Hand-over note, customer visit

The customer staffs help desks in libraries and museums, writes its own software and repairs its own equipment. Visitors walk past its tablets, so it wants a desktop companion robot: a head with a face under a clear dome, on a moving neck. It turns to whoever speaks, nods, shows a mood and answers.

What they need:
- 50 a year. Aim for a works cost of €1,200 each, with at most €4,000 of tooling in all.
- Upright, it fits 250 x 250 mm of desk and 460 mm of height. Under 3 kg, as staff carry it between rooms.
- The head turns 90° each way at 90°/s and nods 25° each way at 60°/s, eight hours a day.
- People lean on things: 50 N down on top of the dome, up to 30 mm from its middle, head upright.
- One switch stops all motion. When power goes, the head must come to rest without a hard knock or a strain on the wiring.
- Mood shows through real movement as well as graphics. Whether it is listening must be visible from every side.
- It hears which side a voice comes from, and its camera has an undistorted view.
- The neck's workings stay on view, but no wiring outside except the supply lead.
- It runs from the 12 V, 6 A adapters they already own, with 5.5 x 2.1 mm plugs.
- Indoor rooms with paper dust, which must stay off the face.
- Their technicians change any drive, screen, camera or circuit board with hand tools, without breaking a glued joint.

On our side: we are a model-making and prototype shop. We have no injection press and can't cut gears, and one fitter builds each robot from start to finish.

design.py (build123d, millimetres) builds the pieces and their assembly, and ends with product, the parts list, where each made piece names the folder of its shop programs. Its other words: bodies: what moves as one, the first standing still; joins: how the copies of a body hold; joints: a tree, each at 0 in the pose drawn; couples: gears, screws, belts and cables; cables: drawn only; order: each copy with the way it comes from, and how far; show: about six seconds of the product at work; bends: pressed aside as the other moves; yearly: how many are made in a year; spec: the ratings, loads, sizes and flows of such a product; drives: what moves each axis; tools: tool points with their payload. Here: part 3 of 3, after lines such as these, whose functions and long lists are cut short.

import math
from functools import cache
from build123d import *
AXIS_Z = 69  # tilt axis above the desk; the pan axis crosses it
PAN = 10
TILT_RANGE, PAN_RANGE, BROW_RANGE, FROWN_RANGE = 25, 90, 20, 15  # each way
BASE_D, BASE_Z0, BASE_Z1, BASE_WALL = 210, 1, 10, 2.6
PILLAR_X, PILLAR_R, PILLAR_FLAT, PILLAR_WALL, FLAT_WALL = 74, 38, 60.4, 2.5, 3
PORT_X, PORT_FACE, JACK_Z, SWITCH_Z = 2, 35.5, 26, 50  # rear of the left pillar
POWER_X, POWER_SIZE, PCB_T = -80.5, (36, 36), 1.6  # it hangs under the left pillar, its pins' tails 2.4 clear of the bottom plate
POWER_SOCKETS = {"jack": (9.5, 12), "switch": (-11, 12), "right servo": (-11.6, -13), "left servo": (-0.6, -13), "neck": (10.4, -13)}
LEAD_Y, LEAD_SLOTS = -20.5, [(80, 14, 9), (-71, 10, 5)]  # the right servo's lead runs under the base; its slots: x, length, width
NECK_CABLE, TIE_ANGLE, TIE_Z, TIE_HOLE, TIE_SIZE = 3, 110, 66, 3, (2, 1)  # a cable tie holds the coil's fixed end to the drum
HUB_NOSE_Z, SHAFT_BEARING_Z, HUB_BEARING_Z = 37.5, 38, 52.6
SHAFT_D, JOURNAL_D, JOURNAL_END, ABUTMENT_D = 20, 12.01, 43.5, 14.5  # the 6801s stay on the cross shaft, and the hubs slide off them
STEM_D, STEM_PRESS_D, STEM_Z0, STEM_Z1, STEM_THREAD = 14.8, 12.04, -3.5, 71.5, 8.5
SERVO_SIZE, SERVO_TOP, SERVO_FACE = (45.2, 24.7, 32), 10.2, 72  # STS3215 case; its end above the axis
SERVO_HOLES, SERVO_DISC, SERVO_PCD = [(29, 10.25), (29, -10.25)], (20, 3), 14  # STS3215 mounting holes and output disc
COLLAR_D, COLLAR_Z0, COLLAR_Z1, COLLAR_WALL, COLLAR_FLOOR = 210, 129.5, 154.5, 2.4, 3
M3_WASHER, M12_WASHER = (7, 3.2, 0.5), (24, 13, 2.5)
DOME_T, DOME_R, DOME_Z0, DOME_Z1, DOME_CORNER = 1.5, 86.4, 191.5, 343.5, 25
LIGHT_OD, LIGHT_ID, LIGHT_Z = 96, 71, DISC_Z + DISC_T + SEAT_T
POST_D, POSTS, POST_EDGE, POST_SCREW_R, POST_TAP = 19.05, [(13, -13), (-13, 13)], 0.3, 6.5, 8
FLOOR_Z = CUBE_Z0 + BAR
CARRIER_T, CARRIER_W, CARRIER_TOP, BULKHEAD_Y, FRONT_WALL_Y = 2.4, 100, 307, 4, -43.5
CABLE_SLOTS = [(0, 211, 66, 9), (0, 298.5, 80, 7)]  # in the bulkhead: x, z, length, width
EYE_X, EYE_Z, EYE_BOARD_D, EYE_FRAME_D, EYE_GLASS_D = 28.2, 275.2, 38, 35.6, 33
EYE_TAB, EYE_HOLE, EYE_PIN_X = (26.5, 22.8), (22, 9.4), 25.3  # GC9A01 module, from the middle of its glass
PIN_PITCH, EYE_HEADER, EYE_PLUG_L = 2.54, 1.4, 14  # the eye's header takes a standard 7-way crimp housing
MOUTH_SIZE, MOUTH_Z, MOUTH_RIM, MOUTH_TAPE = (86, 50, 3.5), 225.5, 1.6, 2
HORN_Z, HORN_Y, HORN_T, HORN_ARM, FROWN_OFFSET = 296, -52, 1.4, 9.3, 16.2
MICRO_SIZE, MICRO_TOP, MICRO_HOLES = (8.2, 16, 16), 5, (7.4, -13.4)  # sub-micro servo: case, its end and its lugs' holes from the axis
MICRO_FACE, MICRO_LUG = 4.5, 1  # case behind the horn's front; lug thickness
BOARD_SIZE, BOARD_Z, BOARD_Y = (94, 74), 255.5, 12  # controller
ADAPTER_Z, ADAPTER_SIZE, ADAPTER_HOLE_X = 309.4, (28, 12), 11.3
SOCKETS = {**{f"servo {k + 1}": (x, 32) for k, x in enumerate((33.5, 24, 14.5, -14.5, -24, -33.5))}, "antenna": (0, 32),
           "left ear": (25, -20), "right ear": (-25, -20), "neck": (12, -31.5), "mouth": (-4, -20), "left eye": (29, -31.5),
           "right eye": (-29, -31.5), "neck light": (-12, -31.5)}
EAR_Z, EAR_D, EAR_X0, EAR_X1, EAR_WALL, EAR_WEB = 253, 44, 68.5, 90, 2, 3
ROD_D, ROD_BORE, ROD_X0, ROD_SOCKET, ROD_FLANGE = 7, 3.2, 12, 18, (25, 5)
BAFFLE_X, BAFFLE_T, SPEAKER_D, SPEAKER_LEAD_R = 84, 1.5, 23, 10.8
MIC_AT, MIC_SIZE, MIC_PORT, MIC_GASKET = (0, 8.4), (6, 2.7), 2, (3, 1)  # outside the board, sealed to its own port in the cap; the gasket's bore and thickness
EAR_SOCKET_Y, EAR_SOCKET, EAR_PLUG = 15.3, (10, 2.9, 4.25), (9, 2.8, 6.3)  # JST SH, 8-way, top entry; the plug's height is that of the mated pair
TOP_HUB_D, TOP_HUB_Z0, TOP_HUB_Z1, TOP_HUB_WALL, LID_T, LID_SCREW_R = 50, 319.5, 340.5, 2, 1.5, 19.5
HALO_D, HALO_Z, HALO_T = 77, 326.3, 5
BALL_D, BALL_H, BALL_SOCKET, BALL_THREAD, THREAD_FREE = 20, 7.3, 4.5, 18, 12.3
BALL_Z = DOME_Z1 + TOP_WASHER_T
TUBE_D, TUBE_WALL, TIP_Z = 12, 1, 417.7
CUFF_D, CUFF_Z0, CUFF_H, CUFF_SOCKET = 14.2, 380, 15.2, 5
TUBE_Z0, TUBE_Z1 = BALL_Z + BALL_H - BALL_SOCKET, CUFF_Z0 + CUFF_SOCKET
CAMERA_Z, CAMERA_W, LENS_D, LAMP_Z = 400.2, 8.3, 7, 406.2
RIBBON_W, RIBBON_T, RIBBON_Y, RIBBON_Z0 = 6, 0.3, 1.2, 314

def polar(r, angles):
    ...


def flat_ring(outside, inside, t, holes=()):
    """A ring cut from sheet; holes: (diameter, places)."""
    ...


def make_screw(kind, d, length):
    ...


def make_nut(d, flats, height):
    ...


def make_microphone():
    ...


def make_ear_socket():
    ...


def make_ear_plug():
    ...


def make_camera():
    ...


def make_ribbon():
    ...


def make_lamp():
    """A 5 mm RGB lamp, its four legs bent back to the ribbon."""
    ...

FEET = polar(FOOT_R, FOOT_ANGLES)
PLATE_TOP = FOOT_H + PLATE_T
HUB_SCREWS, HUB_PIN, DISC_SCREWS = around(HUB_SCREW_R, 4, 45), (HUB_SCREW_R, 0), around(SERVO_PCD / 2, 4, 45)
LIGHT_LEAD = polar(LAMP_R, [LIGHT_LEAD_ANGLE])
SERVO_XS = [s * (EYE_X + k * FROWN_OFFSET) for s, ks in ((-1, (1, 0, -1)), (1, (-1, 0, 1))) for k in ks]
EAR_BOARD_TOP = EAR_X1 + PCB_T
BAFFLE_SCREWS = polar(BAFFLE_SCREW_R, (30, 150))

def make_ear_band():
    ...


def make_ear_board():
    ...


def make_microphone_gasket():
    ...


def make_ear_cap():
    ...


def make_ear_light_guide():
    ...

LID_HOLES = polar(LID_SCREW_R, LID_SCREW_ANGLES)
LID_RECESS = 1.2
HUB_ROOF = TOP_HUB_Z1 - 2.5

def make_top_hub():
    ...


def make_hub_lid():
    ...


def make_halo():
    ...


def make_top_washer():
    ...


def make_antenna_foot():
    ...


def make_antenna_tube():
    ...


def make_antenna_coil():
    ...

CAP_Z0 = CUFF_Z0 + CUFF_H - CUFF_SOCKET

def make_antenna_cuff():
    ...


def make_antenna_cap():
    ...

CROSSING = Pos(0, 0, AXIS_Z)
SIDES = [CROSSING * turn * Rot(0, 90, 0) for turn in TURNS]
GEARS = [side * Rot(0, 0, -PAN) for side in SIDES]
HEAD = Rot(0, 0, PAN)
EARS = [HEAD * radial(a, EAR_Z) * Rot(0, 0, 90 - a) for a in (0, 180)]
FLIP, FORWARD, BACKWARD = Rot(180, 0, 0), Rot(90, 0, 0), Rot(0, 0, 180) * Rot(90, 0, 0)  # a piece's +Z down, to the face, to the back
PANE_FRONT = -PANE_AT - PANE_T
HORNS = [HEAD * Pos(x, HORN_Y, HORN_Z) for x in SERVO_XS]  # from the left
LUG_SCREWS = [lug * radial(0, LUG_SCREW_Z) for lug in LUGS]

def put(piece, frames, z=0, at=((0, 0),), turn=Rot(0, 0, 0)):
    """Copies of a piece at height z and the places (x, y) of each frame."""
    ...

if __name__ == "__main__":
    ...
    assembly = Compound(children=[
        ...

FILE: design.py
        *put(make_ear_board(), EARS, EAR_X1),  # Ear board
        *put(make_screw("pan", 1.7, 6.5), EARS, EAR_BOARD_TOP, BAFFLE_SCREWS),  # Baffle screw
        *put(make_ear_socket(), EARS, EAR_X1, [(0, EAR_SOCKET_Y)], FLIP),  # Ear socket
        *put(make_ear_plug(), EARS, EAR_X1, [(0, EAR_SOCKET_Y)], FLIP),  # Ear plug
        *put(make_microphone(), EARS, EAR_BOARD_TOP, [MIC_AT]),  # Microphone
        *put(make_microphone_gasket(), EARS, EAR_BOARD_TOP + MIC_SIZE[1], [MIC_AT]),  # Microphone gasket
        *put(make_ear_light_guide(), EARS),  # Ear light guide
        *put(make_ear_cap(), EARS),  # Ear cap
        *put(make_ear_band(), EARS),  # Ear band
        *put(make_top_hub(), HEAD, TOP_HUB_Z0),  # Top hub
        *put(make_halo(), HEAD, HALO_Z),  # Hub ring
        *put(make_hub_lid(), HEAD, TOP_HUB_Z0 + LID_RECESS),  # Hub lid
        *put(make_screw("pan", 2.2, 6.5), HEAD, TOP_HUB_Z0 + LID_RECESS, LID_HOLES, FLIP),  # Lid screw
        *put(make_top_washer(), HEAD, DOME_Z1),  # Antenna washer
        *put(make_antenna_foot(), HEAD, BALL_Z),  # Antenna foot
        *put(flat_ring(*M12_WASHER), HEAD, HUB_ROOF, turn=FLIP),  # Hub washer
        *put(make_nut(12, 18, 6), HEAD, HUB_ROOF - M12_WASHER[2], turn=FLIP),  # Antenna nut
        *put(make_antenna_tube(), HEAD, TUBE_Z0),  # Antenna tube
        *put(make_antenna_coil(), HEAD, TUBE_Z0),  # Antenna coil
        *put(make_antenna_cuff(), HEAD, CUFF_Z0),  # Antenna cuff
        *put(make_ribbon(), HEAD, RIBBON_Z0),  # Camera ribbon
        *put(make_camera(), HEAD, CAMERA_Z),  # Camera
        *put(make_lamp(), HEAD, LAMP_Z),  # Antenna lamp
        *put(make_antenna_cap(), HEAD, CAP_Z0),  # Antenna cap
    ])


# ================================================================ product
def made(name, material, finish, **more):
    return {name: {"folder": name.lower().replace(" ", "_"), "material": material, "finish": finish, **more}}


def bought(what, *names, **more):
    return {name: {"bought": what, **more} for name in names}


def thread(male, d, pitch, start, end):
    return {"male": male, "d": d, "pitch": pitch, "from": list(start), "to": list(end)}


def n(name, *numbers):
    """Copies by number: n("Foot", 2), or n("Foot", 1, 4) for the first to the fourth."""
    return [f"{name}-{k}" for k in range(numbers[0], numbers[-1] + 1)]


def point(frame, x=0, y=0, z=0):
    return [round(v, 2) for v in (frame * Pos(x, y, z)).position]


def way(frame, x=0, y=0, z=0):
    return [round(v, 4) for v in ((frame * Pos(x, y, z)).position - frame.position).normalized()]


BLACK, ORANGE, COPPER, SMOKED = "#1c1c1e plastic", "#e08a24 plastic", "#b9806c metallic paint", "clear smoked grey"
ANODISED, BLACK_STEEL, ALUMINIUM = "#202022 anodised", "blackened steel", "aluminium 6061-T6"
NECK_SERVO = "STS3215 serial bus servo 12 V 2.7 A, 1:345, 0.98 N m rated, 2.9 N m stall, 12-bit magnetic encoder"
FACE_SERVO = "sub-micro servo 5 V 0.3 A, 0.04 N m stall, with potentiometer"
EYE, MOUTH_UNIT = "1.28 inch round display module GC9A01, 3.3 V 40 mA", "wide SPI colour display module 86 x 50, 5 V 120 mA"
CAMERA, ADAPTER = "USB camera module 8 x 8, 5 V 120 mA, on an 8-way ribbon with pads for a lamp", "ribbon break-out board with upright 8-way socket"

PIECES = {
    **made("Base", "PETG", BLACK), **made("Bottom plate", "steel DC01", "black paint"),
    **made("Left pillar", "PA12", BLACK), **made("Right pillar", "PA12", BLACK), **made("Bearing boss", "acetal (POM)", BLACK), **made("Servo post", ALUMINIUM, "aluminium"),
    **made("Side gear", "PA12", BLACK), **made("Top gear", "PA12", ORANGE),
    **made("Gear hub", ALUMINIUM, ANODISED), **made("Pan hub", ALUMINIUM, "aluminium"), **made("Cross shaft", ALUMINIUM, ANODISED),
    **made("Stem", "steel C45", BLACK_STEEL, threads=[thread(True, 12, 1, (0, 0, STEM_Z1), (0, 0, STEM_Z1 - STEM_THREAD))]),
    **made("Stop disc", "structural steel S355", "#1c1c1e paint"), **made("Tilt buffer", "rubber NBR", "black rubber"),
    **made("Stem sleeve", "PA12", BLACK), **made("Stem spacer", ALUMINIUM, "aluminium"), **made("Stem washer", ALUMINIUM, "aluminium"),
    **made("Collar", "PETG", BLACK), **made("Deck", "aluminium 5052-H32", ANODISED), **made("Top ring", "ABS", BLACK),
    **made("Neck post", ALUMINIUM, ANODISED), **made("Dome gasket", "foam", "black foam"),
    **made("Dome bowl", "PETG", "clear"), **made("Dome", "PETG", "clear"), **made("Dome lug", "resin", "clear"), **made("Ear seal", "foam", "black foam"), **made("Floor spacer", "acrylic", "clear"),
    **made("Floor pad", "acrylic", "clear frosted"), **made("Floor disc", "acrylic", "clear frosted"), **made("Light seat", "PETG", "clear"), **made("Neck sleeve", "acrylic", "clear"),
    **made("Cube frame", "PA12", COPPER), **made("Face carrier", "PA12", "#44464e plastic"), **made("Pane bracket", "PA12", "#44464e plastic"), **made("Eye bar", "PA12", BLACK), **made("Mouth tape", "foam", "black foam"), **made("Mouth clip", "PA12", BLACK),
    **made("Front pane", "acrylic", SMOKED), **made("Side pane", "acrylic", SMOKED), **made("Back pane", "acrylic", SMOKED),
    **made("Brow", "phosphor bronze", "copper"), **made("Antenna coil", "phosphor bronze", "copper"),
    **made("Power board", "FR4", "green plastic"), **made("Controller", "FR4", "blue plastic"), **made("Neck light", "FR4", "black plastic"), **made("Ear board", "FR4", "black plastic"),
    **made("Ear rod", ALUMINIUM, ANODISED), **made("Ear baffle", "PA12", BLACK), **made("Microphone gasket", "foam", "black foam"),
    **made("Ear body", "PA12", "#2c2c2e plastic"), **made("Ear band", "PA12", "#e8a040 plastic"), **made("Ear cap", "resin", "#0c0c0e plastic"), **made("Ear light guide", "resin", "#7fe0f0 plastic"),
    **made("Top hub", "PA12", BLACK), **made("Hub lid", "PA12", BLACK), **made("Hub ring", "acrylic", "clear"), **made("Antenna washer", "ABS", "#3a3a3c plastic"),
    **made("Antenna foot", ALUMINIUM, ANODISED, threads=[thread(True, 12, 1, (0, 0, -BALL_THREAD), (0, 0, -2))]),
    **made("Antenna tube", "acrylic", "clear"), **made("Antenna cuff", "PA12", "#0c0c0e plastic"), **made("Antenna cap", "resin", "clear"),
    **bought("FOOT 12x3", "Foot"), **bought("nylon cable bush, bore 4.8, for a 6 mm hole", "Deck bush", finish="black plastic", material="PA6", grams=0.1),
    **bought("nylon sleeve, bore 6.1, for a 7 mm hole", "Hub liner", "Cross liner", finish="black plastic", material="PA6", grams=0.1),
    **bought("nylon cable tie 2 x 75", "Cable tie", finish="black plastic", material="PA6", grams=0.1, flexible=True),
    **bought("INSERT M3x4", "Plate insert", "Power insert", "Pillar insert", "Boss insert", "Top gear insert", "Ring insert", "Floor insert", "Carrier insert", "Controller insert", "Rod insert"),
    **bought("ISO7380 M3x5", "Plate screw"), **bought("ISO7380 M3x6", "Power screw", "Controller screw"), **bought("ISO4026 M3x6", "Rod screw", finish=BLACK_STEEL),
    **bought("ISO7380 M3x8", "Pillar screw", "Side gear screw", "Ring screw", "Lower post screw", "Ear screw", finish=BLACK_STEEL),
    **bought("ISO7380 M3x16", "Floor screw", finish="clear", material="PC"), **bought("ISO7380 M3x8", "Dome screw", finish="clear", material="PC"),
    **bought("ISO4032 M3", "Dome nut", finish="clear", material="PC"),

    **bought("ISO4762 M3x8", "Boss screw", "Carrier screw", finish=BLACK_STEEL), **bought("ISO4762 M3x10", "Top gear screw", "Upper post screw"), **bought("ISO4762 M3x10", "Bracket screw", finish=BLACK_STEEL),
    **bought("ISO4762 M3x20", "Disc screw"), **bought("TAPPING 2x20", "Neck servo screw"), **bought("TAPPING 1.7x6.5", "Eye screw", "Baffle screw"),
    **bought("TAPPING 2.2x6.5", "Pane screw", "Mouth screw", "Back screw", "Socket screw", "Lid screw", finish=BLACK_STEEL), **bought("TAPPING 1.7x5", "Face servo screw", "Light screw", finish=BLACK_STEEL),
    **bought("ISO4035 M12x1", "Stem nut", "Antenna nut"), **bought("ISO7089 M3", "Gasket washer"), **bought("ISO7089 M12", "Hub washer"),
    **bought("BEARING 6804", "Hub bearing outer", "Hub bearing inner"),
    **bought("BEARING 6801", "Shaft bearing outer", "Shaft bearing inner", "Pan bearing outer", "Pan bearing inner"),
    **bought("panel jack 5.5 x 2.1, thread M8x1, rated 6 A or more", "Power jack", finish="black plastic", grams=3, threads=[thread(True, 8, 1, (0, 0, -8), (0, 0, 0))]), **bought("SWITCH rocker", "Stop switch"),
    **bought("panel nut M8x1, 11 across flats", "Jack nut", material="brass", grams=1, threads=[thread(False, 8, 1, (0, 0, 0), (0, 0, 2))]),
    **bought(NECK_SERVO, "Neck servo", finish="black plastic", grams=52),
    **bought(NECK_SERVO, "Neck servo disc", finish="aluminium", material="aluminium", grams=3, threads=[thread(False, 3, 0.5, (x, y, 0), (x, y, SERVO_DISC[1])) for x, y in DISC_SCREWS]),
    **bought(FACE_SERVO, "Face servo", finish="#55575e plastic", grams=2.3), **bought(FACE_SERVO, "Face servo shaft", finish="white plastic", material="acetal (POM)", grams=0.1),
    **bought("splined cross horn", "Brow horn", finish="#a8a8a4 plastic", material="PA6", grams=0.2),
    **bought("splined double-arm horn", "Frown horn", finish="#a8a8a4 plastic", material="PA6", grams=0.2),
    **bought(EYE, "Eye board", finish="#44549a plastic", material="FR4", grams=6), **bought(EYE, "Eye backlight", finish="#5a5c64 plastic", grams=2), **bought(EYE, "Eye glass", finish="#161618 plastic", grams=2),
    **bought(MOUTH_UNIT, "Mouth frame", finish="#85868c paint", grams=24), **bought(MOUTH_UNIT, "Mouth glass", finish="#1e1e20 plastic", grams=10),
    **bought(CAMERA, "Camera", finish="#26262a plastic", grams=0.5), **bought(CAMERA, "Camera ribbon", finish="#e0a050 plastic", grams=0.3, flexible=True),
    **bought(ADAPTER, "Ribbon socket", finish="black plastic", grams=2), **bought(ADAPTER, "Ribbon latch", finish="#f0b060 plastic", grams=0.1),
    **bought("RGB LED 5 mm, four leads, 20 mA", "Antenna lamp", finish="#3c48d0 plastic", grams=0.3),
    **bought("7-way crimp housing, 2.54 pitch", "Eye plug", finish="black plastic", material="PA6", grams=0.5),
    **bought("JST BM08B-SRSS-TB header", "Ear socket", finish="white plastic", material="PA6", grams=0.1),
    **bought("JST SHR-08V-S crimp housing", "Ear plug", finish="white plastic", material="PA6", grams=0.1),
    **bought("speaker 23 mm, 8 ohm 1 W", "Speaker", finish="black plastic", grams=4),
    **bought("digital PDM microphone capsule 6 mm, 3.3 V 1 mA", "Microphone", finish="aluminium", grams=0.3),
}

SIDE_NAMES = ("right", "left")
FACE_AXES = {"left outer frown": ["Frown horn-1"], "left brow": ["Brow horn-1", "Brow-1"], "left inner frown": ["Frown horn-2"],
             "right inner frown": ["Frown horn-3"], "right brow": ["Brow horn-2", "Brow-2"], "right outer frown": ["Frown horn-4"]}
BASE_PIECES = {"Base": 1, "Bottom plate": 1, "Foot": len(FEET), "Plate insert": 6, "Plate screw": 6, "Power board": 1, "Power insert": 2, "Power screw": 2, "Right pillar": 1, "Left pillar": 1,
               "Pillar insert": 8, "Pillar screw": 8, "Power jack": 1, "Jack nut": 1, "Stop switch": 1, "Neck servo": 2, "Neck servo screw": 4, "Bearing boss": 2, "Boss insert": 8,
               "Boss screw": 8, "Servo post": 4, "Hub bearing outer": 2, "Tilt buffer": 2, "Cable tie": 1}
CARRIER_PIECES = {"Cross shaft": 1, "Stop disc": 2, "Stem": 1, "Stem sleeve": 1, "Stem spacer": 1, "Stem washer": 1, "Stem nut": 1, "Shaft bearing inner": 2, "Pan bearing inner": 2, "Cross liner": 2}
GEAR_PIECES = {"Side gear": 1, "Gear hub": 1, "Side gear screw": 4, "Disc screw": 4, "Neck servo disc": 1, "Hub bearing inner": 1, "Shaft bearing outer": 1}
HEAD_PIECES = {"Top gear": 1, "Pan hub": 1, "Pan bearing outer": 2, "Top gear insert": 6, "Top gear screw": 6, "Collar": 1, "Ring insert": 12, "Floor insert": 4, "Deck": 1, "Deck bush": 3, "Top ring": 1,
               "Ring screw": 12, "Neck post": 2, "Lower post screw": 4, "Upper post screw": 4, "Dome gasket": 1, "Gasket washer": 4, "Dome bowl": 1, "Dome lug": 3, "Dome nut": 3, "Dome screw": 3,
               "Floor pad": 2, "Floor spacer": 2, "Floor disc": 1, "Floor screw": 4, "Light seat": 1, "Neck light": 1, "Light screw": 4, "Neck sleeve": 1, "Cube frame": 1, "Carrier insert": 4, "Side pane": 2,
               "Back pane": 1, "Back screw": 4, "Front pane": 1, "Pane screw": 4, "Face carrier": 1, "Carrier screw": 2, "Pane bracket": 1, "Bracket screw": 2, "Eye board": 2, "Eye backlight": 2,
               "Eye glass": 2, "Eye plug": 2, "Eye screw": 4, "Eye bar": 2, "Mouth tape": 1, "Mouth frame": 1, "Mouth glass": 1, "Mouth clip": 2, "Mouth screw": 4, "Face servo": 6, "Face servo screw": 12, "Controller": 1,
               "Controller insert": 4, "Controller screw": 4, "Ribbon socket": 1, "Ribbon latch": 1, "Socket screw": 2, "Dome": 1, "Ear seal": 2, "Rod insert": 2, "Rod screw": 2, "Ear rod": 2, "Ear body": 2,
               "Ear screw": 6, "Ear baffle": 2, "Baffle screw": 4, "Speaker": 2, "Ear board": 2, "Ear socket": 2, "Ear plug": 2, "Microphone": 2, "Microphone gasket": 2,
               "Ear light guide": 2, "Ear cap": 2, "Ear band": 2, "Top hub": 1, "Hub ring": 1, "Hub lid": 1, "Lid screw": 2, "Antenna washer": 1, "Antenna foot": 1, "Hub washer": 1, "Antenna nut": 1,
               "Antenna tube": 1, "Antenna coil": 1, "Antenna cuff": 1, "Camera ribbon": 1, "Camera": 1, "Antenna lamp": 1, "Antenna cap": 1}


def every(counts, side=0):
    return [copy for name, count in counts.items() for copy in n(name, side * count + 1, (side + 1) * count)]


BODIES = {"base": every(BASE_PIECES), "cross": every(CARRIER_PIECES), "head": every(HEAD_PIECES),
          **{f"{name} gear": every(GEAR_PIECES, k) + ["Hub liner-1"] * k for k, name in enumerate(SIDE_NAMES)},
          **{name: n("Face servo shaft", k) + copies for k, (name, copies) in enumerate(FACE_AXES.items(), 1)}}


def joined(copies, to, how):
    return [[copy, to, how] for copy in copies]


def side_joins(k):
    pillar_copy, one, four = ("Right pillar-1", "Left pillar-1")[k - 1], lambda name: f"{name}-{k}", lambda name: n(name, 4 * k - 3, 4 * k)
    return [*joined(four("Pillar insert") + four("Boss insert"), pillar_copy, "press"),
            *[[one(a), one(b), how] for a, b, how in (
                ("Hub bearing outer", "Bearing boss", "press"), ("Hub bearing inner", "Gear hub", "press"), ("Tilt buffer", "Bearing boss", "press"),
                ("Brow", "Brow horn", "glue"), ("Eye plug", "Eye board", "press"), ("Speaker", "Ear baffle", "glue"), ("Microphone", "Ear board", "solder"),
                ("Microphone gasket", "Microphone", "glue"), ("Ear socket", "Ear board", "solder"), ("Ear plug", "Ear socket", "press"),
                ("Ear light guide", "Ear cap", "glue"), ("Ear band", "Ear body", "snap"))],
            [one("Shaft bearing inner"), "Cross shaft-1", "press"], [one("Pan bearing outer"), "Pan hub-1", "press"], [one("Rod insert"), "Face carrier-1", "press"],
            [one("Power insert"), "Left pillar-1", "press"], [one("Side pane"), "Cube frame-1", "glue"]]


# Stem, stop discs and the bosses' bearings get retaining compound; stem nut, the ear rods' set screws and the screws in the neck get thread lock
JOINS = [*side_joins(1), *side_joins(2), *joined(n("Plate insert", 1, 6), "Base-1", "press"), *joined(n("Foot", 1, len(FEET)), "Bottom plate-1", "glue"),
         *[[f"Face servo shaft-{k}", copies[0], "press"] for k, copies in enumerate(FACE_AXES.values(), 1)], ["Ribbon latch-1", "Ribbon socket-1", "press"],
         ["Hub liner-1", "Gear hub-2", "glue"], ["Cross liner-1", "Cross shaft-1", "glue"], ["Cross liner-2", "Stem-1", "glue"], ["Cable tie-1", "Bearing boss-2", "tie"],
         *joined(n("Deck bush", 1, 3), "Deck-1", "glue"),
         ["Stop switch-1", "Left pillar-1", "snap"], ["Stem-1", "Cross shaft-1", "press"], *joined(n("Top gear insert", 1, 6), "Top gear-1", "press"),
         *joined(n("Ring insert", 1, 12) + n("Floor insert", 1, 4), "Collar-1", "press"), *joined(n("Carrier insert", 1, 4), "Cube frame-1", "press"),
         *joined(n("Controller insert", 1, 4), "Face carrier-1", "press"), *joined(["Light seat-1", "Neck sleeve-1"], "Floor disc-1", "glue"),
         *joined(n("Stop disc", 1, 2) + ["Stem sleeve-1"], "Cross shaft-1", "glue"), *joined(n("Dome lug", 1, 3), "Dome bowl-1", "glue"),
         *[[f"Dome nut-{k}", f"Dome lug-{k}", "glue"] for k in (1, 2, 3)],
         ["Mouth tape-1", "Front pane-1", "glue"], *joined(n("Ear seal", 1, 2), "Dome-1", "glue"), ["Hub ring-1", "Top hub-1", "glue"],
         ["Antenna tube-1", "Antenna foot-1", "glue"], *joined(["Antenna tube-1", "Antenna cap-1", "Camera ribbon-1"], "Antenna cuff-1", "glue"), ["Antenna lamp-1", "Camera ribbon-1", "solder"]]

ABOVE, BELOW, FRONT, BEHIND = [0, 0, 1], [0, 0, -1], way(HEAD, y=-1), way(HEAD, y=1)


def step(copies, side=None, travel=20):
    copies = [copies] if isinstance(copies, str) else copies
    return {"put": copies, "from": side, "travel": travel} if side else {"put": copies}


def group(name, steps, side, travel):
    return [{"group": name, "steps": steps}, step(f"@{name}", side, travel)]


def drive_steps(k):
    """A pillar with its servo, boss and gear. Boss, bearing and hub are joined on the bench, where the left hub gets the neck cable's coil."""
    one, four = lambda name: f"{name}-{k}", lambda name: n(name, 4 * k - 3, 4 * k)
    inside = way(SIDES[k - 1], z=-1)
    ports = [step(n("Power insert", 1, 2), BELOW), step("Power jack-1", [0, 1, 0]), {"put": ["Jack nut-1"], "path": [[0, -20, 0], [0, 0, -40]]},
             step("Stop switch-1", [0, 1, 0], 25)] if k == 2 else []
    coil = [step("Hub liner-1", inside, 30), {"put": ["Cable tie-1"], "in_place": "tied"}] if k == 2 else []
    return [step(("Right pillar-1", "Left pillar-1")[k - 1]), step(four("Pillar insert"), BELOW), step(four("Boss insert"), inside), *ports,
            {"put": [one("Neck servo"), one("Neck servo disc")], "path": [[0, 0, -22], [2.6 * inside[0], 0, 0], [0, 0, -70]]}, step(n("Servo post", 2 * k - 1, 2 * k), inside),
            *group(f"{SIDE_NAMES[k - 1]} boss", [step(one("Bearing boss")), step([one("Hub bearing outer"), one("Hub bearing inner")], inside), step(one("Gear hub"), inside, 30), *coil], inside, 30),
            step(four("Boss screw"), inside), step(n("Neck servo screw", 2 * k - 1, 2 * k), inside, 40), step(four("Disc screw"), inside, 45),
            step(one("Tilt buffer"), inside), step(one("Side gear"), inside), step(four("Side gear screw"), inside)]


def ear_steps(k):
    one, out, back, side = lambda name: f"{name}-{k}", way(EARS[k - 1], z=1), way(EARS[k - 1], z=-1), SIDE_NAMES[k - 1]
    return [step(one("Ear body"), out, 30), step(n("Ear screw", 3 * k - 2, 3 * k), out, 30),
            *group(f"{side} ear light", [step(one("Ear board")), step(one("Ear socket"), back), step(one("Microphone"), out), step(one("Microphone gasket"), out),
                                         *group(f"{side} speaker", [step(one("Ear baffle")), step(one("Speaker"), out)], back, 20),
                                         step(n("Baffle screw", 2 * k - 1, 2 * k), out), step(one("Ear plug"), back)], out, 20),
            *group(f"{side} ear cap", [step(one("Ear cap")), step(one("Ear light guide"), back)], out, 20), step(one("Ear band"), out, 25)]


# The neck cable's free end is pulled through cross shaft and stem by a draw wire, laid as the stem is pressed in, before the left drive is pushed home.
# It and the ears' leads pass their bores with bare crimps, and get that end's housing afterwards; the order leaves the cables out
ORDER = [
    step("Base-1"), step(n("Plate insert", 1, 6), BELOW),
    *group("neck", [step("Cross shaft-1"), step("Stem-1", ABOVE, 30), step("Stem sleeve-1", ABOVE, 80), step("Stop disc-1", [1, 0, 0]), step("Stop disc-2", [-1, 0, 0]),
                    *[step(n("Shaft bearing outer", k) + n("Shaft bearing inner", k), way(side, z=1)) for k, side in enumerate(SIDES, 1)],
                    step("Cross liner-1", [-1, 0, 0]), step("Cross liner-2", ABOVE),
                    *group("right drive", drive_steps(1), [1, 0, 0], 30), *group("left drive", drive_steps(2), [-1, 0, 0], 30)], ABOVE, 40),
    step(n("Pillar screw", 1, 8), BELOW), step("Power board-1", BELOW, 25), step(n("Power screw", 1, 2), BELOW),
    step("Bottom plate-1", BELOW), step(n("Plate screw", 1, 6), BELOW), step(n("Foot", 1, len(FEET)), BELOW),
    *group("collar", [step("Pan hub-1"), step(["Pan bearing outer-1", "Pan bearing inner-1"], BELOW), step("Stem spacer-1", ABOVE, 30), step(["Pan bearing outer-2", "Pan bearing inner-2"], ABOVE),
                      *group("top gear", [step("Top gear-1"), step(n("Top gear insert", 1, 6), ABOVE)], BELOW, 35),
                      *group("collar shell", [step("Collar-1"), step(n("Ring insert", 1, 12) + n("Floor insert", 1, 4), ABOVE)], ABOVE, 20), step(n("Top gear screw", 1, 6), ABOVE, 35)], ABOVE, 50),
    step("Stem washer-1", ABOVE, 30), step("Stem nut-1", ABOVE, 30),
    *group("deck", [step("Deck-1"), step(n("Deck bush", 1, 3), BELOW), step(n("Neck post", 1, 2), ABOVE), step(n("Lower post screw", 1, 4), BELOW)], ABOVE, 20),
    step("Top ring-1", ABOVE, 50), step(n("Ring screw", 1, 12), ABOVE), step("Dome gasket-1", ABOVE, 50), step(n("Gasket washer", 1, 4), ABOVE),
    *group("bowl", [step("Dome bowl-1"), step(n("Dome lug", 1, 3), ABOVE), *[step(f"Dome nut-{k}", way(frame, z=-1)) for k, frame in enumerate(LUG_SCREWS, 1)]], ABOVE, 50),
    step(n("Floor pad", 1, 2) + n("Floor spacer", 1, 2), ABOVE, 50),
    step("Floor disc-1", ABOVE, 50), step(n("Floor screw", 1, 4), ABOVE, 50), step("Light seat-1", ABOVE, 40), step("Neck light-1", ABOVE, 40), step(n("Light screw", 1, 4), ABOVE, 40), step("Neck sleeve-1", ABOVE, 40),
    *group("cage", [step("Cube frame-1"), step(n("Carrier insert", 1, 4), ABOVE, 130), step("Side pane-1", way(HEAD, x=1)), step("Side pane-2", way(HEAD, x=-1))], ABOVE, 20),
    step(n("Upper post screw", 1, 4), ABOVE, 135),
    *group("face", [step("Face carrier-1"), step(n("Controller insert", 1, 4), BEHIND), step(n("Rod insert", 1, 2), FRONT, 55),
                    *[step(n("Face servo", k) + n("Face servo shaft", k), FRONT, 30) for k in range(1, 7)], step(n("Face servo screw", 1, 12), FRONT),
                    step(n("Frown horn", 1, 4), FRONT), step("Controller-1", BEHIND, 40), step(n("Controller screw", 1, 4), BEHIND)], FRONT, 130),
    step(n("Carrier screw", 1, 2), ABOVE, 130), step("Ear rod-1", way(HEAD, x=1), 60), step("Ear rod-2", way(HEAD, x=-1), 60), step(n("Rod screw", 1, 2), FRONT, 70),
    *group("pane", [step("Front pane-1"), *[step(n("Eye board", k) + n("Eye backlight", k) + n("Eye glass", k), FRONT) for k in (1, 2)],
                    step(n("Eye bar", 1, 2), BEHIND), step(n("Eye screw", 1, 4), FRONT), step(n("Eye plug", 1, 2), BEHIND), step("Pane bracket-1", BEHIND),
                    step(n("Pane screw", 1, 4), FRONT), step("Mouth tape-1", FRONT), step(["Mouth frame-1", "Mouth glass-1"], FRONT),
                    step(n("Mouth clip", 1, 2), FRONT), step(n("Mouth screw", 1, 4), BEHIND),
                    step(n("Brow", 1, 2), FRONT), step(n("Brow horn", 1, 2), BEHIND)], FRONT, 50),
    step(n("Bracket screw", 1, 2), ABOVE, 130), step("Back pane-1", BEHIND), step(n("Back screw", 1, 4), BEHIND),
    *group("dome", [step("Dome-1"), *[step(f"Ear seal-{k}", way(ear, z=-1)) for k, ear in enumerate(EARS, 1)], step("Antenna washer-1", ABOVE), step("Antenna foot-1", ABOVE),
                    *group("hub", [step("Top hub-1"), step("Hub ring-1", BELOW)], BELOW, 160), step("Hub washer-1", BELOW, 160), step("Antenna nut-1", BELOW, 160),
                    step("Hub lid-1", BELOW, 140), step(n("Lid screw", 1, 2), BELOW, 140),
                    step("Antenna tube-1", ABOVE), step("Antenna coil-1", ABOVE, 45), step("Antenna cuff-1", ABOVE, 70), step(["Camera-1", "Camera ribbon-1"], ABOVE, 100),
                    step("Antenna lamp-1", ABOVE), step("Antenna cap-1", ABOVE, 35),
                    step(["Ribbon socket-1", "Ribbon latch-1"], BELOW, 140), step(n("Socket screw", 1, 2), BELOW, 140)], ABOVE, 140),
    *[step(f"Dome screw-{k}", way(frame, z=1)) for k, frame in enumerate(LUG_SCREWS, 1)],
    *ear_steps(1), *ear_steps(2),
]

X, Y, Z = Vector(1, 0, 0), Vector(0, 1, 0), Vector(0, 0, 1)


def run(body, frame, *stations):
    """Stations of a cable on one body: x, y, z and its heading there, in that frame."""
    return [[body, point(frame, x, y, z), way(frame, *heading)] for x, y, z, heading in stations]


def cable(d, cores, *runs):
    return {"d": d, "cores": cores, "finish": "black rubber", "through": [station for r in runs for station in r]}


def power_socket(name, heading):
    x, y = POWER_SOCKETS[name]
    return POWER_X + x, y, BASE_Z1, heading


def from_controller(name, slot, x_slot=None):
    """Out of its socket, round the board's edge and forward through a slot in the bulkhead."""
    x, z, z_slot = -SOCKETS[name][0], BOARD_Z + SOCKETS[name][1], CABLE_SLOTS[slot][1]
    x_slot, clear = x if x_slot is None else x_slot, BOARD_Y + 10
    return run("head", HEAD, (x, BOARD_Y + PCB_T, z, Y), (x, clear, z, Y), ((x + x_slot) / 2, clear + abs(z_slot - z) / 2, (z + z_slot) / 2, Z * (z_slot - z)),
               (x_slot, clear, z_slot, -Y), (x_slot, BULKHEAD_Y - 1, z_slot, -Y))


COIL_Z = (63.6, 70.1)  # the neck cable's two turns in the drum; they close to R15 and open to R21 as the hub turns 115 degrees each way


def coil(*turns):
    """Stations (radius, angle turned from the cable tie) on the way down the drum to the hub."""
    low, high = COIL_Z
    return [(*polar(r, [TIE_ANGLE + a])[0], high - (high - low) * a / 730, Y.rotate(Axis.Z, TIE_ANGLE + a)) for r, a in turns]


def neck_cable():
    """From the power board twice round the left hub like a clock spring, through cross shaft and stem, round the collar and up the rear post."""
    (x, y), top, (low, high) = POSTS[1], AXIS_Z + STEM_Z1, COIL_Z
    socket_x, socket_z = -SOCKETS["neck"][0], BOARD_Z + SOCKETS["neck"][1]
    return cable(NECK_CABLE, 3, run("base", Pos(), power_socket("neck", Z)),
                 run("base", SIDES[1], (29, 16.5, high, Y * 0.2 - X), (8, 20.5, high, Y * 0.2 - X), *coil((21.9, 0), *[(r, 90 * k) for k, r in enumerate((19, 17, 16.5, 16.5, 16.5, 17), 1)], (17.5, 595))),
                 run("left gear", GEARS[1], *coil((20.7, 730 + PAN)), (-7.5, 0, low, X), (1.5, 0, low - 9, -Z), (0, 0, JOURNAL_END + 3, -Z)),
                 run("cross", CROSSING, (3 - JOURNAL_END, 0, 0, X), (-8.5, 0, 0, X), (1.5, 0, 10, Z), (0, 0, STEM_Z1 - 1, Z)),
                 run("head", HEAD, (0, -10, top + 9, -Y), (14, -25, top + 6, X), (28, -8, top + 3, Y), (10, y, top, -X), (x + 10, y, top, -X), (x, y, top + 10, Z),
                     (x, y, FLOOR_Z - 4.5, Z), (x, y + 9.5, socket_z - 19, Y), (socket_x, y + 19, socket_z - 9.5, Z), (socket_x, y + 9.5, socket_z, -Y), (socket_x, BOARD_Y + PCB_T, socket_z, -Y)))


def ear_cable(k):
    s, name, plug = (1, -1)[k], f"{SIDE_NAMES[k]} ear", EAR_X1 - EAR_PLUG[2]
    return cable(2, 8, from_controller(name, 0, s * 21), run("head", HEAD, (s * 17, -7, 222, Z), (s * 3, -1, EAR_Z - 7, Z)),
                 run("head", EARS[k], (0, 0, ROD_X0 - 2, Z), (0, 0, plug - 12, Z), (0, 6, plug - 6, Y), (0, EAR_SOCKET_Y - 6, plug - 6, Y), (0, EAR_SOCKET_Y, plug, Z)))


def eye_cable(k):
    s = (1, -1)[k]
    return cable(2, 7, from_controller(f"{SIDE_NAMES[k]} eye", 0), run("head", HEAD, (s * 27, -12, 224, Z), (s * 6, -19, EYE_Z - 19, Z), (s * (EYE_X - EYE_PIN_X), -34, EYE_Z - PIN_PITCH, -Y),
                                                                  (s * (EYE_X - EYE_PIN_X), PANE_FRONT + 7.5, EYE_Z - PIN_PITCH, -Y)))


def neck_light_cable():
    (x, y), (lead_x, lead_y), low = POSTS[0], LIGHT_LEAD[0], COLLAR_Z1 - 13
    return cable(1.5, 2, from_controller("neck light", 0), run("head", HEAD, (x, y + 8, CABLE_SLOTS[0][1], -Y), (x, y, FLOOR_Z + 3, -Z), (x, y, low + 8, -Z), (x + 8, y, low, X),
                                                           (lead_x - 8, lead_y, low, X), (lead_x, lead_y, low + 8, Z), (lead_x, lead_y, LIGHT_Z, Z)))


def right_servo_cable():
    """Over to the slot beside the power board, along the channel under the base and up into the right pillar."""
    (x, y, *_), (up_x, down_x) = power_socket("right servo", Z), (LEAD_SLOTS[0][0] + 4.5, LEAD_SLOTS[1][0] - 3)
    return cable(2.2, 3, run("base", Pos(), power_socket("right servo", Z), (x, y, 21, Z), ((x + down_x) / 2, (y + LEAD_Y) / 2, 31, X * (down_x - x) + Y * (LEAD_Y - y)),
                             (down_x, LEAD_Y, 21, -Z), (down_x, LEAD_Y, CHANNEL_Z + 7, -Z), (down_x + 7, LEAD_Y, CHANNEL_Z, X),
                             (up_x - 7.5, LEAD_Y, CHANNEL_Z, X), (up_x, LEAD_Y, CHANNEL_Z + 7.5, Z), (88, -9, SERVO_FOOT, Z)))


def antenna_cable():
    """It lies in a loop behind the controller: 330 mm in all, so that the dome stands beside the cube while it is plugged in."""
    start, end, y, x, low = BOARD_Z + SOCKETS["antenna"][1], ADAPTER_Z + 3.3, 44, 35, FLOOR_Z + 12
    return cable(2.2, 8, run("head", HEAD, (0, BOARD_Y + PCB_T, start, Y), (0, y - 15, start, Y), (-15, y, start, -X), (10 - x, y, start, -X), (-x, y, start - 10, -Z), (-x, y, low + 10, -Z),
                             (10 - x, y, low, X), (x - 10, y, low, X), (x, y, low + 10, Z), (x, y, start, Z), (18, y - 6, end - 5, -X * 2 - Y + Z * 0.5), (0, 15, end, -Y), (0, 4, end, -Y)))


SERVO_FOOT, CHANNEL_Z = AXIS_Z + SERVO_TOP - SERVO_SIZE[0], (PLATE_TOP + BASE_Z1 - BASE_WALL) / 2
# Rails, all:
#   12 V 6 A    adapter -> jack -> polarity FET and 13 V clamp on the power board -> stop switch, which cuts all eight drives and the controller; 5.2 A at most
#   12 V servo  switch -> a 2 A resettable fuse for each neck servo (2.7 A stalled, held to 1.8 A by its current limit)
#   12 V head   switch -> 1.6 A resettable fuse -> neck cable (22 AWG, with the servo bus) -> controller, 1.6 A at most
#   5 V 5 A     TPS54560 on the controller -> face servos 1.8 A, 3.3 V regulator 0.6, amplifier 0.44, lamps 0.27, mouth 0.12, camera 0.12: 3.35 A at most
#   3.3 V 0.6 A AMS1117 on the controller -> ESP32-S3, eyes, microphones
# Neck servos and their encoders: own drivers, on the ESP32's half-duplex bus. Face servos and their potentiometers: own drivers, six PWM outputs.
# Displays: one SPI bus, three selects. Camera: USB, and lamp: three outputs, by the ribbon. Speakers: PAM8403; microphones: PDM; both by the ear rods.
# Leads with unlike pins have unlike plugs: jack VH 2-way, stop switch VH 3-way with its middle empty; ears PH, mouth ZH and antenna PicoBlade, each 8-way.
# The plugs on power board and controller, which have 20 mm of room or more, and the 30 mm of slack behind each ear's baffle aren't drawn
CABLES = [
    cable(2.6, 2, run("base", Pos(), (-PILLAR_X - PORT_X, PORT_FACE - 13, JACK_Z, -Y), power_socket("jack", -Z))),
    cable(2.6, 2, run("base", Pos(), (-PILLAR_X - PORT_X, PORT_FACE - 15, SWITCH_Z - 3.9, -Z), (-86, 17.5, SERVO_FOOT - 5, -Z * 2 - X - Y * 0.4), power_socket("switch", -Z))),
    cable(2.2, 3, run("base", Pos(), power_socket("left servo", Z), (-90, -4, SERVO_FOOT, Z))),
    right_servo_cable(), neck_cable(), neck_light_cable(), *[make(k) for make in (ear_cable, eye_cable) for k in (0, 1)],
    *[cable(1, 1, run("head", ear, (SPEAKER_LEAD_R, y, EAR_X1, -Z), (SPEAKER_LEAD_R, y, BAFFLE_X + 1.2, -Z))) for ear in EARS for y in (1.8, -1.8)],
    cable(2.2, 8, from_controller("mouth", 0), run("head", HEAD, (4, -36, MOUTH_Z, -Y), (4, PANE_FRONT - MOUTH_TAPE + 6, MOUTH_Z, -Y))),
    *[cable(1.5, 3, from_controller(f"servo {k}", 1), run("head", HEAD, (x, HORN_Y + MICRO_FACE + MICRO_SIZE[2], HORN_Z - 3, -Y))) for k, x in enumerate(SERVO_XS, 1)],
    antenna_cable(),
]

product = {
    "name": "Desk companion robot",
    "yearly": 50,
    "pieces": PIECES,
    "bodies": BODIES,
    "joins": JOINS,
    "joints": [
        # the ranges are the controller's; the stop discs meet the bosses at TILT_STOP and the side gears at PAN_STOP
        {"name": "tilt", "type": "hinge", "on": "base", "moves": "cross", "at": [0, 0, AXIS_Z], "axis": [1, 0, 0], "range": [-TILT_RANGE, TILT_RANGE]},
        {"name": "pan", "type": "hinge", "on": "cross", "moves": "head", "at": [0, 0, COLLAR_Z0 - 10], "axis": [0, 0, 1], "range": [-PAN_RANGE - PAN, PAN_RANGE - PAN]},
        # a side gear runs both in its boss and on the cross shaft; only the latter is listed, by the pan angle, and its servo turns by tilt minus or plus pan
        *[{"name": f"{name} gear", "type": "hinge", "on": "cross", "moves": f"{name} gear", "at": point(side, z=SHAFT_BEARING_Z + 2.5), "axis": [1, 0, 0],
           "range": [s * PAN - PAN_RANGE, s * PAN + PAN_RANGE]} for name, side, s in zip(SIDE_NAMES, SIDES, (1, -1))],
        *[{"name": name, "type": "hinge", "on": "head", "moves": name, "at": point(frame, y=MICRO_FACE), "axis": BEHIND,
           "range": [-BROW_RANGE, BROW_RANGE] if "brow" in name else [-FROWN_RANGE, FROWN_RANGE]} for name, frame in zip(FACE_AXES, HORNS)]],
    "couples": [{"follows": "right gear", "drive": "pan", "ratio": -1, "between": ["Side gear-1", "Top gear-1"]},
                {"follows": "left gear", "drive": "pan", "ratio": 1, "between": ["Side gear-2", "Top gear-1"]}],
    # both neck servos share either motion, through mitre gears of 95% efficiency, and peak at their 1.8 A limit; each is listed under one axis
    "drives": [{"joint": "tilt", "by": ["Neck servo-1", "Neck servo disc-1"], "rated": 1.85, "peak": 3.6, "speed": 60, "with": "pan"},
               {"joint": "pan", "by": ["Neck servo-2", "Neck servo disc-2"], "rated": 1.85, "peak": 3.6, "speed": 90, "with": "tilt"},
               *[{"joint": name, "by": n("Face servo", k) + n("Face servo shaft", k), "rated": 0.012, "peak": 0.04, "speed": 300} for k, name in enumerate(FACE_AXES, 1)]],
    "bends": [[f"Tilt buffer-{k}", f"Stop disc-{k}"] for k in (1, 2)],
    "tools": [{"on": "Camera-1", "at": point(HEAD, y=-3.6, z=CAMERA_Z), "payload_kg": 0}],
    "cables": CABLES,
    "order": ORDER,
    "show": [{"light": True, "seconds": 0.4},
             {"move": {"pan": 55, "left brow": -18, "right brow": 18, "left inner frown": 12, "right inner frown": -12}, "seconds": 1.0},
             {"move": {"tilt": 22, "left outer frown": -12, "right outer frown": 12}, "seconds": 0.7},
             {"move": {"tilt": -20, "pan": -10, "left brow": 18, "right brow": -18, "left inner frown": -12, "right inner frown": 12}, "seconds": 1.1},
             {"move": {"tilt": 0, "pan": -75, "left outer frown": 12, "right outer frown": -12}, "seconds": 1.0},
             {"move": {"tilt": 15, "pan": -20, "left brow": -15, "right brow": -15}, "seconds": 0.9},
             {"move": {"tilt": 0, "pan": 0, **dict.fromkeys(FACE_AXES, 0)}, "seconds": 0.9}],
    "spec": {"grams": 2300, "size": [2 * (PILLAR_X + PILLAR_R), BASE_D, TIP_Z], "volts": 12, "watts": 72,
             "loads": [{"on": "Dome-1", "newtons": 50, "way": BELOW, "at": [0, 30, DOME_Z1]}]},  # a hand laid on the dome
}
